Pilots who fly long outdoor routes through a video link need a bare frame for a 7-inch quadcopter. They fit their own motors, electronics, camera and battery, and do their own repairs. Crashes are routine, so a damaged motor support must come off at the field without disturbing the electronics, and spares should be few. The camera needs protection and an adjustable angle. The battery sits on top, held by 20 mm straps, and needs a clear channel between the propellers.

This is a mid-priced product, at 1,000 frames a year. The maker has a general small-batch workshop with machining, sheet cutting, polymer printing, moulding and assembly, and suppliers of metals, plastics, composites, rubber and standard hardware.

| Need | Target or limit |
|---|---|
| Propellers | 7 inch (177.8 mm); at least 55 mm between neighbouring discs |
| Frame size, without propellers | 310 × 310 × 50 mm at most |
| Frame mass | 260 g at most |
| Motors | 20 N thrust each; up to 35 mm diameter; M3 on 16 to 19 mm circles |
| Rise of a motor seat at full thrust | 1 mm at most |
| Battery | 0.9 kg, with 5 g pull-outs |
| Replacing one motor support | four frame fasteners at most; boards stay mounted |
| Flight boards | M3 on a 30.5 mm square; 18 mm of height for boards and their nuts |
| Video transmitter | M2 on 20 or 25.5 mm squares, or M3 on 30.5 mm |
| Camera | 19 mm square, M2 side screws; body ends 5 mm behind them; 14 mm lens ends 13 mm ahead |
| Camera tilt | 0 to 40° upward |
| Antennas | three SMA bulkheads; one receiver T antenna with 4 mm sleeves, clear below the propellers |

**Design reasoning**

**Finding room between four propellers**

I start with the propellers. A 55 mm channel needs motors 232.8 mm apart, which is a 329 mm diagonal on a square layout. At 320 mm the channel shrinks to 48 mm. I take 340 mm: the motors stand 240.4 mm apart and leave 62.6 mm. The body can then be a narrow spine, 39.6 mm wide at the nose, with no propeller above it.

A layout with the front motors spread wider would clear the camera's view better, but it needs two kinds of arm. With a true X, one arm shape serves all four corners, two of them turned over, so the pilot carries one spare.

The simplest structure would be one 6 mm plate with all four arms. A single broken arm would then scrap a piece about 280 mm square, and the boards would have to come off it. I choose separate arms between two 3 mm plates. The lower plate is a short X, 80 mm square. The upper one also forms the floor of the body and runs 165.7 mm from nose to tail.

**How thick is an arm?**

The clamp ends 52.7 mm from the centre, so 117 mm of arm hangs free. It tapers from 14.8 to 11 mm wide, about 13 mm on average. At 6 mm thick, I = 13 × 6³/12 = 234 mm⁴. In carbon-fibre laminate of about 55 GPa, 20 N lifts the motor seat by 20 × 117³/(3 × 55,000 × 234) = 0.8 mm. A 5 mm arm would rise 1.4 mm and miss the limit, so 6 mm it is.

The outer clamp screw takes a 3.2 mm hole out of the width. The stress there is 20 × 124/(11.6 × 6²/6) = 36 MPa.

Arms and plates are therefore T700 carbon laminate. Phenolic laminate routes from the same outlines and is cheaper, but at about 8 GPa the same arm would rise 5.7 mm. With 60 g at its tip it would swing at about 38 Hz, against 100 Hz in carbon, and I estimate that it would break near 70 N. **Phenolic will do for fit trials, not for flight.**

**Three screws an arm**

Each root fills a quarter of the clamp and butts on both neighbours. An outer screw, a waist screw and the long screw of a middle standoff hold it, all through closed holes. Open slots would release an arm faster, but would leave the root less material round the screws. With the three screws out, the arm slides away along its diagonal.

Loose nuts would need a spanner beside the boards, so eight press nuts sit in the floor and every clamp screw turns from below. The M3 × 14 screws pass 12 mm of laminate and fill the nuts. The M3 × 18 screws go 6 mm into their standoffs.

The board screws belong to the floor alone. They are countersunk from below and held by thin nuts, so no head blocks a sliding arm. The countersink is 1.85 mm deep. A 2 mm floor would leave 0.15 mm above it, while 3 mm leaves 1.15 mm. Holes of 4 mm through the arm and bottom plate admit a driver.

**The camera sets the height**

As the camera tilts, the lower rear corner of its body sweeps a radius of √(9.5² + 5²) = 10.7 mm, so I put the side screws 11 mm above the floor. At 40° the lens rim reaches 11 + 13 sin 40° + 7 cos 40° = 24.7 mm. Standard 25 mm standoffs just clear it; 20 mm ones would not.

The screws stand at y = 54 mm, measured forward from the frame's centre. While tilting, the rim reaches y = 68.8 mm, and the nose ears end at 71.2 mm. Two upright plates, 23 mm apart, locate in floor and top plate by tabs. Each has a central hole and two spare slots for other cameras.

A 19 mm camera leaves 2 mm a side. Two 1 mm rubber shims fill it, and their friction holds the angle. A toothed quadrant would hold harder, but only in steps.

**Battery on top, antennas behind**

At 5 g the battery presses with 0.9 × 9.81 × 5 = 44 N. The 2 mm top plate spans 61.2 mm between the middle standoffs and keeps 22.8 mm of width at its slots. Even with the whole load at midspan, the stress is (44 × 61.2/4)/(22.8 × 2²/6) = 44 MPa. A 2 mm rubber pad lifts the battery 0.35 mm above the screw heads. The 20 mm straps lie in the narrower, 46 mm long waist of the plate.

The antenna mount slips over the two rear standoffs and is trapped between the plates, so it needs no screws of its own. It carries three SMA sockets. Its clips hold the receiver antenna 3.2 mm above the floor, because the antenna's ends pass below the rear propellers.

**Making and assembling it**

At 1,000 frames a year, routing and drilling suit the laminate pieces: a changed outline needs no new tool. The closed windows have corners of at least 0.8 mm radius for a small cutter, and the tab slots have drilled reliefs. Sharp carbon would cut into the leads, so a 90° cutter takes 0.3 mm off the arms' outer edges on both faces, the floor's on top, and both rims of the battery lead's window. Pad and shims are cut from rubber sheet with simple steel-rule dies. The antenna mount combines sockets, hollows and springs, so I print it in PA12 powder without supports. Standoffs, nuts and screws are bought.

Assembly starts with the long screws standing up through the bottom plate. The arms drop over them. The floor, already fitted with press nuts, board screws and end standoffs, follows. The middle standoffs go on, then the eight arm screws. All twelve clamp screws are tightened crosswise to 0.6 N m with medium threadlocker. Camera plates with shims, antenna mount, top plate and pad complete it.

Motor wires run along the arms and enter through the open sides. The battery lead drops through a window in the notch at the pad's front. The frame has no drive of its own; the tilt is set by hand.

**Check against the brief**

- Propeller channel: met, 62.6 mm against 55.
- Size: met, about 278 × 278 × 42.7 mm within 310 × 310 × 50.
- Mass: met, about 233 g of 260 with the carbon at 1.6 g/cm³.
- Motor fit: met. The slots cover 16 to 19 mm circles, and the arm tip reaches 24 mm beyond the axis, past a 35 mm motor.
- Seat rise: not shown. The carbon arm alone takes 0.8 of the 1 mm; the give of the clamp must be worked out and tested, and the arm widened if the two exceed the limit. The T700 sheet costs more than phenolic and wears cutters faster.
- Battery load: met for one pull-out by calculation, with 44 MPa in the top plate, perhaps three times that at a slot's corner, against several hundred for woven carbon; repeated pull-outs are to be tested.
- Motor support: met, three screws of four allowed, with the boards left mounted. The motor's wires must still be freed.
- Flight boards: met, about 20 mm of screw above the thin nut, against 18.
- Transmitter patterns: met, all three.
- Camera tilt: range met on nominal sizes for the stated camera in the middle hole, with 0.3 mm to spare at floor and top plate but none under the shims, which touch the floor at 0 and 40°; tolerances must be worked out and the shims trimmed to suit; how firmly the shims hold the angle is to be tested. Larger cameras use the slots; their range is to be tested.
- Antennas: three sockets and the 4 mm clips are provided. The antenna's top lies 8.2 mm above the motor seats; propeller clearance depends on motor height and is to be tested.
- Price: not costed; to be worked out before release.

Some weak spots stay open. The camera screws enter the camera by only 2 mm; longer ones need its thread depth. A slim post can pass between the nose ears and touch the lens; the buyer must say whether that is protection enough. PA12 prongs are less forgiving in a crash than an elastomer, which must replace it if they snap. The pad clears two of the screw heads by only 0.05 mm, so its edge must be cut back there. Carbon conducts: even with the edges broken, a chafed lead could short the battery; it needs a sleeve, which isn't in the model yet.

design.py (build123d, millimetres) builds the pieces and their assembly, and ends with product, the parts list, where each made piece names the folder of its shop programs. Its other words: bodies: what moves as one, the first standing still; joins: how the copies of a body hold; joints: a tree, each at 0 in the pose drawn; after: joints that move first; holds_by: the pair that keeps a setting, or hand, or load; lifted: off the floor for this move; stops: copies that meet at the end of a range; order: each copy with the way it comes from, and how far; show: about six seconds of the product at work; comes_out: pulls right out; hosted: borne by the machine named in part_of; part_of: the larger machine; carries: the load of its use; yearly: how many are made in a year; spec: the ratings, loads, sizes and flows of such a product; tools: tool points with their payload.

FILE: design.py
"""7-inch FPV quadcopter frame kit, true X. x to the right, y toward the nose, z up."""
import math

from build123d import *


# Layers
WHEELBASE = 340
ARM_T, BOTTOM_T, TOP_T = 6, 3, 2
BAY_H = 25
CENTRE_T, PAD_T = 3, 2
EDGE_BREAK = 0.3  # along the motor wires and round the battery lead, since carbon cuts and conducts
HEAD_D, HEAD_H = 5.7, 1.65  # ISO 7380 M3; the frame stands on these heads
Z_BOTTOM = HEAD_H
Z_ARM = Z_BOTTOM + BOTTOM_T
Z_CENTRE = Z_ARM + ARM_T
Z_FLOOR = Z_CENTRE + CENTRE_T
Z_TOP = Z_FLOOR + BAY_H
Z_PAD = Z_TOP + TOP_T

# Fasteners: places to the right of the centre line
M3_CLEAR, M2_CLEAR = 3.2, 2.2
M3_PITCH = 0.5
M3_NUT_AF, THIN_NUT_H = 5.5, 1.5  # thin nut M3
SUNK_HEAD_D, COUNTERSINK_D = 6.72, 6.9  # ISO 10642 M3, just under the face that the arms lie on
OUTER_SCREW = (32.5, 32.5)
WAIST_SCREW = (20.3, 7.5)
NOSE_POST, MID_POST, TAIL_POST = (16.5, 66.5), (16, 30.6), (14.8, -90.6)
STACK_PITCH = 30.5  # flight stack, M3 on a 30.5 square
STACK_ACCESS = 4  # for a 2 mm hex driver, through bottom plate and arm
VTX_Y = -60
VTX_PATTERNS = [(20, M2_CLEAR), (25.5, M2_CLEAR), (30.5, M3_CLEAR)]  # video transmitter squares
PRESS_NUT_D, PRESS_NUT_H, PRESS_SHANK_H, PRESS_HOLE = 5.56, 1.5, 1.53, 4.25  # broaching nut, KF2-M3 pattern
PRESS_SHANK_D = 4.3  # its knurl is 4.68 over the crests and cuts its own splines; drawn plain
ARM_SCREW_L, LONG_SCREW_L, PLATE_SCREW_L, STACK_SCREW_L, CAMERA_SCREW_L = 14, 18, 8, 25, 6
POST_D, POST_CHAMFER = 5, 0.3

# Arm: along its diagonal from the frame's centre, and across. Corners are (x, y, radius).
ARM_ANGLE = 45
MOTOR_R = WHEELBASE / 2
MOTOR_HOLE = 8
MOTOR_PCD = (16, 19)  # M3 motor bases, 16 x 16 and 19 x 19
ROOT_HALF = 7.4
ARM_BLADE = [(50, ROOT_HALF, 50), (153.5, 5.5, 15), (162.3, 12.4, 4), (169.8, 10.7, 14), (178, 12.9, 5), (193, 4.2, 5), (194.8, 0, 6)]
GUARD_WINDOW = [(179, 0, 1.1), (184.8, 3.3, 1.5), (191, 0, 1.1)]
ROOT_FILLET, ROOT_CORNER = 30, 0.8

# Plates: right halves
WINDOW_R = 0.8
WAIST_X, WAIST_R = 24.3, 34.5
LOBE = [(30, 40, 1), (34.6, 40, 2), (40, 34.6, 2), (40, 29.8, 1)]
FRONT_BAY_Y, REAR_BAY_Y = 36, -37.8
NOSE = [(10.5, 65.3, 2), (13, 71.2, 2), (17.5, 71.2, 2.5), (19.8, 68.3, 3), (19.8, 56.6, 1.5), (17.5, 54.3, 1.5)]
TAIL_Y = -94.5
TOP_SIDE = [(17.5, 39.8, 1.5), (19.5, 38, 1.5), (19.5, 25.6, 1.5), (17.3, 23.2, 1.5), (17.3, -23.2, 1.5), (19.5, -25.6, 1.5),
            (19.5, -36.6, 1.5), (17, -39.2, 1.5), (17, -74, 20), (18.5, -80.5, 10), (18.5, -92.8, 2), (17, TAIL_Y, 1),
            (10, TAIL_Y, 0.8), (5, -83.5, 1.5)]
GEM_WINDOW = [(0, 46.3, WINDOW_R), (7.8, 54.4, WINDOW_R), (5, 58.2, WINDOW_R)]
LEAD_WINDOW = [(4.8, 22, WINDOW_R), (4.8, 40.5, WINDOW_R)]
TOP_SLOTS = [[(4, 3.5), (9.7, 5.5), (9.7, 17.3), (4, 14.8)],
             [(3.8, -13), (9.7, -10.8), (9.7, -1.8), (3.8, -4)],  # outer side under the pad
             [(3.7, -52.7), (8, -52.7), (8, -37.3), (3.7, -33.3)],
             [(3.7, -71.3), (7.2, -68), (7.2, -57), (3.7, -57)]]
FLOOR_TAIL = [(19.2, -47.3, 1.5), (17, -49.5, 1.5), (17, -71.5, 1.5), (18.4, -73, 1.5), (18.4, -92.8, 2), (17, TAIL_Y, 1),
              (9.5, TAIL_Y, 1.5), (5.8, -91.3, 1.5)]
FLOOR_SLOTS = [[(2, 41.3), (6.3, 38), (6.3, 60.5), (2, 57.3)],
               [(2.5, 24), (6.3, 26), (6.3, 31.3), (2.5, 33.5)]]  # outer sides
VTX_END_WINDOW = [(0, 5.5, WINDOW_R), (6.6, 12, WINDOW_R), (5.6, 13, WINDOW_R)]  # about the transmitter's centre
VTX_SIDE_WINDOW = [(5.8, 0), (12.5, -6.5), (12.5, 6.5)]  # outer side
CENTRE_WINDOW = [(4.5, -9, 2), (7.5, -6, 2), (7.5, 6, 2), (4.5, 9, 2)]  # size
BOTTOM_NOTCH = [(3.5, 21, 2), (8, 25.5, 2), (8, 33, 2), (11, FRONT_BAY_Y, 2)]  # in the bottom plate and between the roots
BOTTOM_BAY_R = 6

# Camera cage
CAMERA_BAY, CAMERA_PLATE_T = 23, 2
TABS = [(58.7, 7.8), (42.8, 5.8)]  # middle y, length
TAB_PLAY, TAB_LEAD, RELIEF_D = 0.2, 0.4, 1
CAGE_FRONT = [(65, 0, 1), (65, 3, 2), (67.5, 6, 2), (67.5, 15, 2), (65, 19, 2), (65, BAY_H, 1)]
CAGE_REAR = [(37, BAY_H, 1), (37, 21, 2), (40, 18, 2), (40, 7, 2), (37, 4, 2), (37, 0, 1)]
CAGE_WINDOW = [(42.5, 8), (46, 4.5), (46, 20.5), (42.5, 17)]
PIVOT_Y, PIVOT_H = 54, 11
PIVOT_PITCH = 4  # a spare slot behind for long lenses, and one ahead for short ones
PIVOT_RISE = BAY_H / 2 - PIVOT_H  # the slots reach up to the middle of the bay, where cameras 20 to 23 high have room to tilt
TILT_MAX, TILT = 40, 15  # tilt range and setting
# Four shims fit a 19 mm micro camera, or a 14 mm nano in its 19 mm bracket; three a 20 mm HD camera; none a 23 mm one
MICRO_CAMERA, SHIM_T = 19, 1
SHIMS_A_SIDE = (CAMERA_BAY - MICRO_CAMERA) // (2 * SHIM_T)
SHIM_L, SHIM_R, SHIM_HOLE = 20, 2, 1.7  # the hole grips the M2 screw, so that neither drops out

# Battery pad
PAD = [(5, 22.5, 0.5), (5, 34.2, 1), (10.7, 34.2, 1.5), (17.2, 22, 4), (17.2, -12, 6), (13.1, -23.5, 6), (13.1, -35.8, 2),
       (16, -39.5, 2), (13.9, -71, 2), (3.5, -79.3, 3)]
PAD_SLOT = [(3.3, -13.5, 1), (6.4, -13, 1), (8.2, 0, 1.5), (10.5, 1.5, 1), (10.5, 17.8, 1), (3.3, 14.8, 1)]
PAD_WINDOW = [(0, -46.7, 0.8), (3.2, -44.7, 0.5), (3.2, -32.3, 1), (8.3, -37, 1), (8.3, -57, 1), (7.4, -58.5, 1), (7.4, -68.7, 1),
              (3.1, -72.3, 1), (3.1, -60.3, 0.5), (1, -58.3, 1.5)]

# Antenna mount: y as on the frame, heights from the floor
MOUNT_H = BAY_H  # nipped between floor and top plate
SLEEVE_IN, SLEEVE_OUT, SLEEVE_FRONT, SLEEVE_PLAY, SLEEVE_LEAD = 9.8, 18.7, -86.6, 0.2, 0.3
MOUNT_HALF, PRONG_T, PRONG_END = 17.5, 2.7, -115
DECK_BACK, DECK_BOW = -103, (0, -105.5, 110)
DECK_FRONT, SHELF_FRONT, DECK_FRONT_HALF, DECK_EDGE = -95.2, -94, 6, 0.5
DECK_T, SHELF_T = 3, 2
ROOM = [(15.2, PRONG_END, 0), (15.2, TAIL_Y, 0.5), (12.2, TAIL_Y, 1), (7.2, -89.5, 0)]  # under the deck, for the SMA hexagons
SMA_HOLE, SMA_CHAMFER = 6.5, 0.4  # SMA bulkhead, 1/4-36, 8 across flats
SMA_SOCKETS = [(-11, -99.2), (0, -99.8), (11, -99.2)]
ANTENNA_D = 4  # the sleeves of an 868/915 MHz T antenna
CLIP_D, CLIP_THROAT, CLIP_MOUTH = ANTENNA_D - 0.3, ANTENNA_D - 0.9, ANTENNA_D + 0.6
CLIP_AT, CLIP_TOP, CLIP_SLIT, CLIP_ROOT = (-110.9, 3.2), 16.2, 1.5, 2.5  # low and open downward, to keep the antenna under the propellers; the slit makes the rear jaw a spring
PRONG_KNEE = -107.5  # where the prong's sloping back meets the clip
TIE_SLOT, TIE_Y = (3.4, 1.4), -106.7  # a 2.5 mm cable tie lashes thinner antennas in


def both_sides(*places):
    return [(side * x, y) for x, y in places for side in (1, -1)]


def four_ways(place):
    """Front right, front left, rear left, rear right."""
    x, y = place
    return [(x, y), (-x, y), (-x, -y), (x, -y)]


def square(pitch, y=0):
    return [(u, v + y) for u, v in four_ways((pitch / 2, pitch / 2))]


def on_arm(place):
    """A place on the frame, along and across the front right arm."""
    v = Vector(*place).rotate(Axis.Z, -ARM_ANGLE)
    return v.X, v.Y


def mirrored(half):
    """A right half and its mirror image."""
    return half + [(-x, y, *r) for x, y, *r in reversed(half) if x]


def flipped(half):
    """The corners on the other side of the x axis, in the order that carries on."""
    return [(x, -y, *r) for x, y, *r in reversed(half) if y]


def outline(corners, plane=Plane.XY):
    """A polygon with rounded corners; those without a radius take WINDOW_R."""
    if sum(a[0] * b[1] - a[1] * b[0] for a, b in zip(corners, corners[1:] + corners[:1])) < 0:
        corners = corners[::-1]
    with BuildSketch() as sketch:
        with BuildLine():
            FilletPolyline([c[:2] for c in corners], radius=[c[2] if len(c) > 2 else WINDOW_R for c in corners], close=True)
        make_face()
    return plane * sketch.sketch


def pair(corners):
    return [corners, [(-x, y, *r) for x, y, *r in corners]]


def break_rims(edges):
    """Chamfers the lowest and the highest of a plate's edges."""
    levels = edges.group_by(Axis.Z)
    chamfer([*levels[0], *levels[-1]], EDGE_BREAK)


POSTS_MID = four_ways(MID_POST)
POSTS_END = both_sides(NOSE_POST, TAIL_POST)
POSTS = POSTS_MID + POSTS_END
PRESS_NUTS = four_ways(OUTER_SCREW) + four_ways(WAIST_SCREW)
STACK = square(STACK_PITCH)
CAGE_X = (CAMERA_BAY + CAMERA_PLATE_T) / 2
TAB_SLOTS = [(side * CAGE_X, y, CAMERA_PLATE_T + TAB_PLAY, length + TAB_PLAY) for y, length in TABS for side in (1, -1)]
RELIEFS = [(x + u, y + v) for x, y, w, h in TAB_SLOTS for u, v in four_ways((w / 2, (h - RELIEF_D) / 2))]
WAIST = (WAIST_X - WAIST_R * (math.sqrt(2) - 1), 0, WAIST_R)
LOBES = LOBE + [WAIST] + flipped(LOBE)
LOBE_RUN = LOBE[0][1] - LOBE[0][0]  # the lobe's flank runs at 45 degrees: y - x


def tab_slots():
    """Slots for the camera plates' tabs, with relieved corners."""
    with BuildSketch() as sketch:
        for x, y, w, h in TAB_SLOTS:
            with Locations((x, y)):
                Rectangle(w, h)
        with Locations(RELIEFS):
            Circle(RELIEF_D / 2)
    return sketch.sketch


def make_arm():
    """One shape for all four; two are turned over."""
    # The root fills a quarter of the clamp, butts on both neighbours and has a closed hole for each screw
    window, notch_y = CENTRE_WINDOW[2:], BOTTOM_NOTCH[0][1]
    flank = ROOT_HALF * math.sqrt(2)  # the arm's edges run at 45 degrees: y - x
    root = [(WAIST_X, WAIST_X - flank, ROOT_FILLET), (WAIST_X, 0, ROOT_CORNER), (window[0][0], 0, ROOT_CORNER), *window,
            (0, window[-1][1], ROOT_CORNER), (0, notch_y, ROOT_CORNER), *BOTTOM_NOTCH, (FRONT_BAY_Y - flank, FRONT_BAY_Y, BOTTOM_BAY_R)]
    with BuildPart() as arm:
        extrude(outline(ARM_BLADE + flipped(ARM_BLADE) + [(*on_arm((x, y)), r) for x, y, r in root]), ARM_T)
        break_rims(arm.edges())
        with Locations([on_arm(place) for place in (OUTER_SCREW, WAIST_SCREW, MID_POST)]):
            Hole(M3_CLEAR / 2)
        with Locations(on_arm(STACK[0])):
            Hole(STACK_ACCESS / 2)
        with BuildSketch():
            with Locations((MOTOR_R, 0)):
                Circle(MOTOR_HOLE / 2)
                with PolarLocations(sum(MOTOR_PCD) / 4, 4, start_angle=45):
                    SlotCenterToCenter((MOTOR_PCD[1] - MOTOR_PCD[0]) / 2, M3_CLEAR)
        extrude(amount=ARM_T, mode=Mode.SUBTRACT)
        extrude(outline(GUARD_WINDOW + flipped(GUARD_WINDOW)), ARM_T, mode=Mode.SUBTRACT)
    return arm.part


def make_bottom_plate():
    # The lower jaw of the arm clamp, with the centre plate's lobes and waist
    front = BOTTOM_NOTCH + [(FRONT_BAY_Y - LOBE_RUN, FRONT_BAY_Y, BOTTOM_BAY_R)]
    with BuildPart() as plate:
        extrude(outline(mirrored(front + LOBES + flipped(front))), BOTTOM_T)
        extrude(outline(mirrored(CENTRE_WINDOW)), BOTTOM_T, mode=Mode.SUBTRACT)
        with Locations(PRESS_NUTS + POSTS_MID):
            Hole(M3_CLEAR / 2)
        with Locations(STACK):
            Hole(STACK_ACCESS / 2)
    return plate.part


def make_centre_plate():
    """The upper jaw of the arm clamp, and the floor from nose to tail."""
    # Its nose repeats the top plate's
    front_bay = [(NOSE[-1][0], FRONT_BAY_Y, 4.5), (FRONT_BAY_Y - LOBE_RUN, FRONT_BAY_Y, 8)]
    rear_bay = [(-REAR_BAY_Y - LOBE_RUN, REAR_BAY_Y, 6), (FLOOR_TAIL[0][0], REAR_BAY_Y, 5.5)]
    windows = [mirrored(CENTRE_WINDOW), *(w for slot in FLOOR_SLOTS for w in pair(slot))]
    windows += [mirrored([(x, VTX_Y + way * y, r) for x, y, r in VTX_END_WINDOW]) for way in (1, -1)]
    windows += pair([(x, VTX_Y + y) for x, y in VTX_SIDE_WINDOW])
    with BuildPart() as plate:
        extrude(outline(mirrored(NOSE + front_bay + LOBES + rear_bay + FLOOR_TAIL)), CENTRE_T)
        chamfer(plate.edges().group_by(Axis.Z)[-1], EDGE_BREAK)  # the motor wires climb over it
        for window in windows:
            extrude(outline(window), CENTRE_T, mode=Mode.SUBTRACT)
        extrude(tab_slots(), CENTRE_T, mode=Mode.SUBTRACT)
        with Locations(PRESS_NUTS):
            Hole(PRESS_HOLE / 2)
        with Locations(POSTS):
            Hole(M3_CLEAR / 2)
        with Locations([Plane((x, y, 0), z_dir=(0, 0, -1)) for x, y in STACK]):
            CounterSinkHole(M3_CLEAR / 2, COUNTERSINK_D / 2, CENTRE_T, 90)
        for pitch, d in VTX_PATTERNS:
            with Locations(square(pitch, VTX_Y)):
                Hole(d / 2)
    return plate.part


def make_top_plate():
    with BuildPart() as plate:
        extrude(outline(mirrored(NOSE + TOP_SIDE)), TOP_T)
        for window in [mirrored(GEM_WINDOW), mirrored(LEAD_WINDOW), *(w for slot in TOP_SLOTS for w in pair(slot))]:
            extrude(outline(window), TOP_T, mode=Mode.SUBTRACT)
        (half, rear, _), (_, front, _) = LEAD_WINDOW
        across = plate.edges().filter_by_position(Axis.X, -half - EDGE_BREAK, half + EDGE_BREAK)
        break_rims(across.filter_by_position(Axis.Y, rear - EDGE_BREAK, front + EDGE_BREAK))
        extrude(tab_slots(), TOP_T, mode=Mode.SUBTRACT)
        with Locations(POSTS):
            Hole(M3_CLEAR / 2)
    return plate.part


def tab_edge(level, tip):
    """The corners of both tabs, from rear to front."""
    corners = []
    for y, length in sorted(TABS):
        rear, front = y - length / 2, y + length / 2
        corners += [(rear, level, 0), (rear, tip, TAB_LEAD), (front, tip, TAB_LEAD), (front, level, 0)]
    return corners


# The camera plate lies flat: its x is the frame's y, its y the height above the floor.
CAGE = [*tab_edge(0, -CENTRE_T), *CAGE_FRONT, *reversed(tab_edge(BAY_H, BAY_H + TOP_T)), *CAGE_REAR]
TAB_ROOTS = [(y + side * (length + RELIEF_D) / 2, h) for y, length in TABS for side in (1, -1) for h in (0, BAY_H)]
PIVOT_SLOTS = [(PIVOT_Y + side * PIVOT_PITCH, PIVOT_H + PIVOT_RISE / 2) for side in (1, -1)]


def make_camera_plate():
    """Tabbed into floor and top plate; the camera tilts on its M2 side screws in the hole or in one of two upright slots."""
    with BuildPart() as plate:
        extrude(outline(CAGE), CAMERA_PLATE_T)
        extrude(outline(CAGE_WINDOW), CAMERA_PLATE_T, mode=Mode.SUBTRACT)
        with Locations((PIVOT_Y, PIVOT_H)):
            Hole(M2_CLEAR / 2)
        with BuildSketch():
            with Locations(PIVOT_SLOTS):
                SlotCenterToCenter(PIVOT_RISE, M2_CLEAR, rotation=90)
        extrude(amount=CAMERA_PLATE_T, mode=Mode.SUBTRACT)
        with Locations(TAB_ROOTS):
            Hole(RELIEF_D / 2)
    return plate.part


# The shim lies level at half tilt; at each end of the range one of its lower corners meets the floor.
SHIM_SWING = math.radians(TILT_MAX / 2)
SHIM_H = 2 * (SHIM_R + (PIVOT_H - SHIM_R - (SHIM_L / 2 - SHIM_R) * math.sin(SHIM_SWING)) / math.cos(SHIM_SWING))


def make_camera_shim():
    # Fills the bay beside the camera and turns with it; its friction keeps the tilt
    with BuildPart() as shim:
        with BuildSketch():
            RectangleRounded(SHIM_L, SHIM_H, SHIM_R)
        extrude(amount=SHIM_T)
        Hole(SHIM_HOLE / 2)
    return shim.part


def make_battery_pad():
    with BuildPart() as pad:
        extrude(outline(mirrored(PAD)), PAD_T)
        for window in [*pair(PAD_SLOT), mirrored(PAD_WINDOW)]:
            extrude(outline(window), PAD_T, mode=Mode.SUBTRACT)
    return pad.part


def make_antenna_mount():
    """Two sleeves and cheeks, a deck with three sockets, a receiver shelf, and two prongs with clips."""
    run = SLEEVE_IN - DECK_FRONT_HALF  # the front corners run out at 45 degrees
    inner, bore, (clip_y, clip_z) = MOUNT_HALF - PRONG_T, (POST_D + SLEEVE_PLAY) / 2, CLIP_AT
    sleeve = [(SLEEVE_IN, SLEEVE_FRONT, 3), (SLEEVE_OUT, SLEEVE_FRONT, 3), (SLEEVE_OUT, TAIL_POST[1] - POST_D / 2, 2),
              (MOUNT_HALF, TAIL_Y, 0), (MOUNT_HALF, DECK_BACK, 0), DECK_BOW]
    shelf, deck = ([(DECK_FRONT_HALF, front, 1), (SLEEVE_IN, front + run, 1), *sleeve] for front in (SHELF_FRONT, DECK_FRONT))
    prong = [(DECK_BACK, 0, 0), (DECK_BACK, MOUNT_H, 0), (PRONG_KNEE, CLIP_TOP, 1), (PRONG_END, CLIP_TOP, 2), (PRONG_END, 0, 1)]
    lip = clip_z - math.sqrt(CLIP_D ** 2 - CLIP_THROAT ** 2) / 2
    mouth = [(clip_y + x, z) for x, z in mirrored([(CLIP_THROAT / 2, clip_z), (CLIP_THROAT / 2, lip), (CLIP_MOUTH / 2, 0)])]
    slit_y = clip_y - (CLIP_D - CLIP_SLIT) / 2
    with BuildPart() as mount:
        extrude(outline(mirrored(deck)), MOUNT_H)
        chamfer(mount.edges().group_by(Axis.Z)[-1].filter_by_position(Axis.Y, DECK_FRONT - DECK_EDGE, SLEEVE_FRONT + DECK_EDGE), DECK_EDGE)
        extrude(outline(mirrored(shelf)), SHELF_T)
        extrude(outline(mirrored(ROOM), Plane.XY.offset(SHELF_T)), MOUNT_H - DECK_T - SHELF_T, mode=Mode.SUBTRACT)
        for x in (inner, -MOUNT_HALF):
            extrude(outline(prong, Plane.YZ.offset(x)), PRONG_T)
        with BuildSketch(Plane.YZ):
            with Locations(CLIP_AT):
                Circle(CLIP_D / 2)
            Polygon(*mouth, align=None)
            SlotCenterPoint((slit_y, (clip_z + CLIP_TOP - CLIP_ROOT - CLIP_SLIT / 2) / 2), (slit_y, clip_z), CLIP_SLIT)
            with Locations((TIE_Y, clip_z)):
                SlotOverall(*TIE_SLOT, rotation=90)
        extrude(amount=MOUNT_HALF, both=True, mode=Mode.SUBTRACT)
        with Locations([Plane((x, y, 0), z_dir=(0, 0, -1)) for x, y in both_sides(TAIL_POST)]):
            CounterSinkHole(bore, bore + SLEEVE_LEAD, MOUNT_H, 90)
        with Locations([(*socket, MOUNT_H) for socket in SMA_SOCKETS]):
            CounterSinkHole(SMA_HOLE / 2, SMA_HOLE / 2 + SMA_CHAMFER, DECK_T, 90)
    return mount.part


# Bought parts
def make_button_screw(length):
    """ISO 7380 M3."""
    with BuildPart() as screw:
        with BuildSketch(Plane.XZ):
            with BuildLine():
                Polyline((1.3, HEAD_H), (0, HEAD_H), (0, -length), (1.15, -length), (1.5, 0.35 - length), (1.5, 0), (HEAD_D / 2, 0), (HEAD_D / 2, 0.25))
                RadiusArc((HEAD_D / 2, 0.25), (1.3, HEAD_H), -3)
            make_face()
        revolve(axis=Axis.Z)
        with BuildSketch(Plane.XY.offset(HEAD_H)):
            RegularPolygon(1, 6, major_radius=False)
        extrude(amount=-1.1, mode=Mode.SUBTRACT)
    return screw.part


def make_stack_screw():
    """ISO 10642 M3."""
    with BuildPart() as screw:
        with BuildSketch(Plane.XZ):
            Polygon((0, 0), (0, -STACK_SCREW_L), (1.2, -STACK_SCREW_L), (1.5, 0.3 - STACK_SCREW_L), (1.5, 1.5 - SUNK_HEAD_D / 2), (SUNK_HEAD_D / 2, 0), align=None)
        revolve(axis=Axis.Z)
        with BuildSketch():
            RegularPolygon(1, 6, major_radius=False)
        extrude(amount=-1.1, mode=Mode.SUBTRACT)
    return screw.part


def make_camera_screw():
    """ISO 4762 M2."""
    with BuildPart() as screw:
        Cylinder(1.9, 2, align=(Align.CENTER, Align.CENTER, Align.MIN))
        Cylinder(1, CAMERA_SCREW_L, align=(Align.CENTER, Align.CENTER, Align.MAX))
        ends = screw.edges().filter_by(GeomType.CIRCLE).sort_by(Axis.Z)
        chamfer([ends[0], ends[-1]], 0.2)
        with BuildSketch(Plane.XY.offset(2)):
            RegularPolygon(0.75, 6, major_radius=False)
        extrude(amount=-1.1, mode=Mode.SUBTRACT)
    return screw.part


def make_stack_nut():
    """Thin nut M3."""
    with BuildPart() as nut:
        Cylinder(M3_NUT_AF / math.sqrt(3), THIN_NUT_H, align=(Align.CENTER, Align.CENTER, Align.MIN))
        chamfer(nut.edges().filter_by(GeomType.CIRCLE), 0.35)
        with BuildSketch():
            RegularPolygon(M3_NUT_AF / 2, 6, major_radius=False)
        extrude(amount=THIN_NUT_H, mode=Mode.INTERSECT)
        Hole(3 / 2)
    return nut.part


def make_standoff():
    """Round aluminium standoff, M3 from both ends."""
    with BuildPart() as post:
        Cylinder(POST_D / 2, BAY_H, align=(Align.CENTER, Align.CENTER, Align.MIN))
        chamfer(post.edges().filter_by(GeomType.CIRCLE), POST_CHAMFER)
        Hole(3 / 2)
    return post.part


def make_press_nut():
    """Broaching nut for laminates."""
    with BuildPart() as nut:
        Cylinder(PRESS_NUT_D / 2, PRESS_NUT_H, align=(Align.CENTER, Align.CENTER, Align.MIN))
        Cylinder(PRESS_SHANK_D / 2, PRESS_SHANK_H, align=(Align.CENTER, Align.CENTER, Align.MAX))
        ends = nut.edges().filter_by(GeomType.CIRCLE).sort_by(Axis.Z)
        chamfer([ends[0], ends[-1]], 0.3)
        Hole(3 / 2)
    return nut.part


Z_PIVOT = Z_FLOOR + PIVOT_H
Z_STACK = Z_CENTRE + (COUNTERSINK_D - SUNK_HEAD_D) / 2

if __name__ == "__main__":
    arm, camera_plate, standoff, press_nut = make_arm(), make_camera_plate(), make_standoff(), make_press_nut()
    arm_screw, long_screw, plate_screw = map(make_button_screw, (ARM_SCREW_L, LONG_SCREW_L, PLATE_SCREW_L))
    stack_screw, stack_nut, camera_screw, shim = make_stack_screw(), make_stack_nut(), make_camera_screw(), make_camera_shim()
    over = Rot(180, 0, 0)
    pivot = Location((0, PIVOT_Y, Z_PIVOT), (TILT - TILT_MAX / 2, 0, 0))
    outward = [pivot * Rot(0, 90 * side, 0) * Rot(0, 0, 90) * Pos(0, 0, CAMERA_BAY / 2) for side in (1, -1)]
    assembly = Compound(children=[
        Location((0, 0, Z_CENTRE)) * make_centre_plate(),  # Centre plate-1
        Location((0, 0, Z_BOTTOM)) * make_bottom_plate(),  # Bottom plate-1
        Location((0, 0, Z_ARM), (0, 0, ARM_ANGLE)) * arm,  # Arm-1
        Location((0, 0, Z_CENTRE), (0, 0, 180 - ARM_ANGLE)) * over * arm,  # Arm-2
        Location((0, 0, Z_ARM), (0, 0, 180 + ARM_ANGLE)) * arm,  # Arm-3
        Location((0, 0, Z_CENTRE), (0, 0, -ARM_ANGLE)) * over * arm,  # Arm-4
        Location((0, 0, Z_TOP)) * make_top_plate(),  # Top plate-1
        Location((0, 0, Z_PAD)) * make_battery_pad(),  # Battery pad-1
        Location((0, 0, Z_FLOOR)) * make_antenna_mount(),  # Antenna mount-1
        *[Location(Plane.YZ.offset(x)) * Pos(0, Z_FLOOR) * camera_plate for x in (CAMERA_BAY / 2, -CAMERA_BAY / 2 - CAMERA_PLATE_T)],  # Camera plate
        *[way * Pos(0, 0, -SHIM_T * (k + 1)) * shim for way in outward for k in range(SHIMS_A_SIDE)],  # Camera shim
        *[Pos(x, y, Z_FLOOR) * standoff for x, y in POSTS],  # Standoff
        *[Pos(x, y, Z_FLOOR) * press_nut for x, y in PRESS_NUTS],  # Press nut
        *[Pos(x, y, Z_BOTTOM) * over * arm_screw for x, y in PRESS_NUTS],  # Arm screw
        *[Pos(x, y, Z_BOTTOM) * over * long_screw for x, y in POSTS_MID],  # Long screw
        *[Pos(x, y, Z_PAD) * plate_screw for x, y in POSTS],  # Plate screw
        *[Pos(x, y, Z_CENTRE) * over * plate_screw for x, y in POSTS_END],  # Plate screw
        *[Pos(x, y, Z_STACK) * over * stack_screw for x, y in STACK],  # Stack screw
        *[Pos(x, y, Z_FLOOR) * Rot(0, 0, 90) * stack_nut for x, y in STACK],  # Stack nut
        *[way * Pos(0, 0, CAMERA_PLATE_T) * camera_screw for way in outward],  # Camera screw
    ])


def copies(name, first, last):
    return [f"{name}-{k}" for k in range(first, last + 1)]


def put(names, way, travel):
    return {"put": names, "from": way, "travel": travel}


BATTERY_KG, MOTOR_THRUST, PULL_OUT_G = 0.9, 20, 5
MOTOR_PITCH = WHEELBASE * math.cos(math.radians(ARM_ANGLE))
ARM_PULL = 50
# The rear right arm's three screws: joint, copy, place, and the degrees that draw each out
RELEASE = [(name, copy, place, 360 * (length + 1) / M3_PITCH) for name, copy, place, length in (
    ("release screw", "Arm screw-4", PRESS_NUTS[3], ARM_SCREW_L), ("waist screw", "Arm screw-8", PRESS_NUTS[7], ARM_SCREW_L),
    ("post screw", "Long screw-4", POSTS_MID[3], LONG_SCREW_L))]
UNSCREWED = {name: turn for name, _, _, turn in RELEASE}
UP, DOWN, RIGHT, LEFT = [0, 0, 1], [0, 0, -1], [1, 0, 0], [-1, 0, 0]
LAMINATE = "T700 carbon-fibre laminate, matte twill"
CARBON = "#3f414d plastic"
PRINTED = "PA12"
RUBBER = {"material": "rubber EPDM", "finish": "#10121a rubber"}

product = {
    "name": "7-inch FPV quadcopter frame",
    "yearly": 1000,
    "part_of": "FPV quadcopter",  # its owner adds motors, boards, camera and battery
    "pieces": {
        "Arm": {"folder": "arm", "material": LAMINATE, "finish": CARBON},
        "Bottom plate": {"folder": "bottom_plate", "material": LAMINATE, "finish": CARBON},
        "Centre plate": {"folder": "centre_plate", "material": LAMINATE, "finish": CARBON},
        "Top plate": {"folder": "top_plate", "material": LAMINATE, "finish": CARBON},
        "Camera plate": {"folder": "camera_plate", "material": LAMINATE, "finish": CARBON},
        "Battery pad": {"folder": "battery_pad", **RUBBER},
        "Camera shim": {"folder": "camera_shim", **RUBBER},
        "Antenna mount": {"folder": "antenna_mount", "material": PRINTED, "finish": "#0d0e13 plastic"},
        "Standoff": {"bought": f"aluminium round standoff M3 x {BAY_H}, threaded, outside {POST_D}", "material": "aluminium",
                     "finish": "black anodised aluminium", "grams": 0.95,
                     "threads": [{"male": False, "d": 3, "pitch": M3_PITCH, "from": [0, 0, 0], "to": [0, 0, BAY_H]}]},
        "Press nut": {"bought": "knurled broaching press nut M3 for laminates", "material": "steel", "finish": "blackened steel", "grams": 0.3,
                      "threads": [{"male": False, "d": 3, "pitch": M3_PITCH, "from": [0, 0, PRESS_NUT_H], "to": [0, 0, -PRESS_SHANK_H]}]},
        "Arm screw": {"bought": f"ISO7380 M3x{ARM_SCREW_L}", "finish": "blackened steel"},
        "Long screw": {"bought": f"ISO7380 M3x{LONG_SCREW_L}", "finish": "blackened steel"},
        "Plate screw": {"bought": f"ISO7380 M3x{PLATE_SCREW_L}", "finish": "blackened steel"},
        "Stack screw": {"bought": f"ISO10642 M3x{STACK_SCREW_L}", "finish": "blackened steel"},
        "Stack nut": {"bought": "ISO4035 M3", "finish": "blackened steel"},
        "Camera screw": {"bought": f"ISO4762 M2x{CAMERA_SCREW_L}", "finish": "blackened steel", "hosted": True},  # goes 2 into the side of the quadcopter's camera
    },
    # The owner's camera ties the right screw and shims to the left ones, so they move as one
    "bodies": {"frame": ["Centre plate-1"], "camera seat": [*copies("Camera shim", 1, 4), *copies("Camera screw", 1, 2)],
               **{name: [copy] for name, copy, _, _ in RELEASE}, "rear right arm": ["Arm-4"]},
    # All M3 screws take medium threadlocker and 0.6 N m; it is listed as no join, since they undo by hand
    "joins": [*[[nut, "Centre plate-1", "press"] for nut in copies("Press nut", 1, 8)], ["Battery pad-1", "Top plate-1", "glue"],
              *[[shim, f"Camera screw-{k // SHIMS_A_SIDE + 1}", "press"] for k, shim in enumerate(copies("Camera shim", 1, 4))]],
    # The two camera screws are slackened to set the tilt and drawn to 0.05 N m to keep it; they have no joints of their own
    "joints": [{"name": "camera tilt", "type": "hinge", "on": "frame", "moves": "camera seat", "at": [0, PIVOT_Y, Z_PIVOT], "axis": RIGHT,
                "range": [-TILT, TILT_MAX - TILT], "holds_by": ["Camera shim-1", "Camera plate-1"]},
               *[{"name": name, "type": "screw", "on": "frame", "moves": name, "at": [*place, Z_BOTTOM], "axis": DOWN,
                  "pitch": M3_PITCH, "range": [0, turn], "comes_out": True, "lifted": True} for name, _, place, turn in RELEASE],
               {"name": "arm release", "type": "slide", "on": "frame", "moves": "rear right arm", "at": [*PRESS_NUTS[3], Z_ARM + ARM_T / 2], "axis": [1, -1, 0],
                "range": [0, ARM_PULL], "comes_out": True, "lifted": True, "after": UNSCREWED, "holds_by": ["Arm-4", "Centre plate-1"]}],
    "stops": [*[{"joint": "camera tilt", "at": end, "between": ["Camera shim-1", "Centre plate-1"]} for end in (-TILT, TILT_MAX - TILT)],
              {"joint": "arm release", "at": 0, "between": ["Arm-4", "Arm-1"]}],
    # The long screws stand up as pilots for arms and floor; the roots are pushed together, and all twelve clamp screws tightened crosswise
    "order": [
        {"put": ["Bottom plate-1"]},
        put(copies("Long screw", 1, 4), DOWN, 25),
        *[put([arm], UP, 20) for arm in copies("Arm", 1, 4)],
        {"group": "floor", "steps": [
            {"put": ["Centre plate-1"]},
            put(copies("Press nut", 1, 8), UP, 10),
            put(copies("Stack screw", 1, 4), DOWN, 30),
            put(copies("Stack nut", 1, 4), UP, 30),
            put(copies("Standoff", 5, 8), UP, 15),
            put(copies("Plate screw", 9, 12), DOWN, 15)]},
        put(["@floor"], UP, 15),
        put(copies("Standoff", 1, 4), UP, 15),
        put(copies("Arm screw", 1, 8), DOWN, 20),
        *[step for k, outside, inside in ((1, RIGHT, LEFT), (2, LEFT, RIGHT)) for step in (
            {"group": f"cheek {k}", "steps": [
                {"put": [f"Camera plate-{k}"]},
                put([f"Camera screw-{k}"], outside, 12),
                *[put([shim], inside, 10) for shim in copies("Camera shim", SHIMS_A_SIDE * (k - 1) + 1, SHIMS_A_SIDE * k)]]},
            put([f"@cheek {k}"], UP, 35))],
        put(["Antenna mount-1"], UP, 30),
        put(["Top plate-1"], UP, 15),
        put(copies("Plate screw", 1, 8), UP, 15),
        put(["Battery pad-1"], UP, 10),
    ],
    "show": [{"move": UNSCREWED, "seconds": 1}, {"move": {"arm release": ARM_PULL}, "seconds": 1},
             {"move": {"arm release": 0}, "seconds": 1}, {"move": dict.fromkeys(UNSCREWED, 0), "seconds": 1},
             {"move": {"camera tilt": -TILT}, "seconds": 0.6}, {"move": {"camera tilt": TILT_MAX - TILT}, "seconds": 1}, {"move": {"camera tilt": 0}, "seconds": 0.6}],
    "carries": [{"on": ["Battery pad-1"], "newtons": round(9.81 * BATTERY_KG)}],
    "tools": [{"on": "Battery pad-1", "at": [0, 0, Z_PAD + PAD_T], "payload_kg": BATTERY_KG}],
    "spec": {"grams": 235,
             "size": [280, 280, None],
             "mates": [*[["Centre plate-1", f"holes {pitch}"] for pitch, _ in VTX_PATTERNS], *[["Arm-1", f"PCD {pcd}"] for pcd in MOTOR_PCD]],
             "loads": [*[{"on": f"Arm-{k}", "newtons": MOTOR_THRUST, "way": UP, "at": [x, y, Z_CENTRE]} for k, (x, y) in enumerate(square(MOTOR_PITCH), 1)],
                       {"on": "Battery pad-1", "newtons": round(9.81 * BATTERY_KG * PULL_OUT_G), "way": DOWN}]},
}
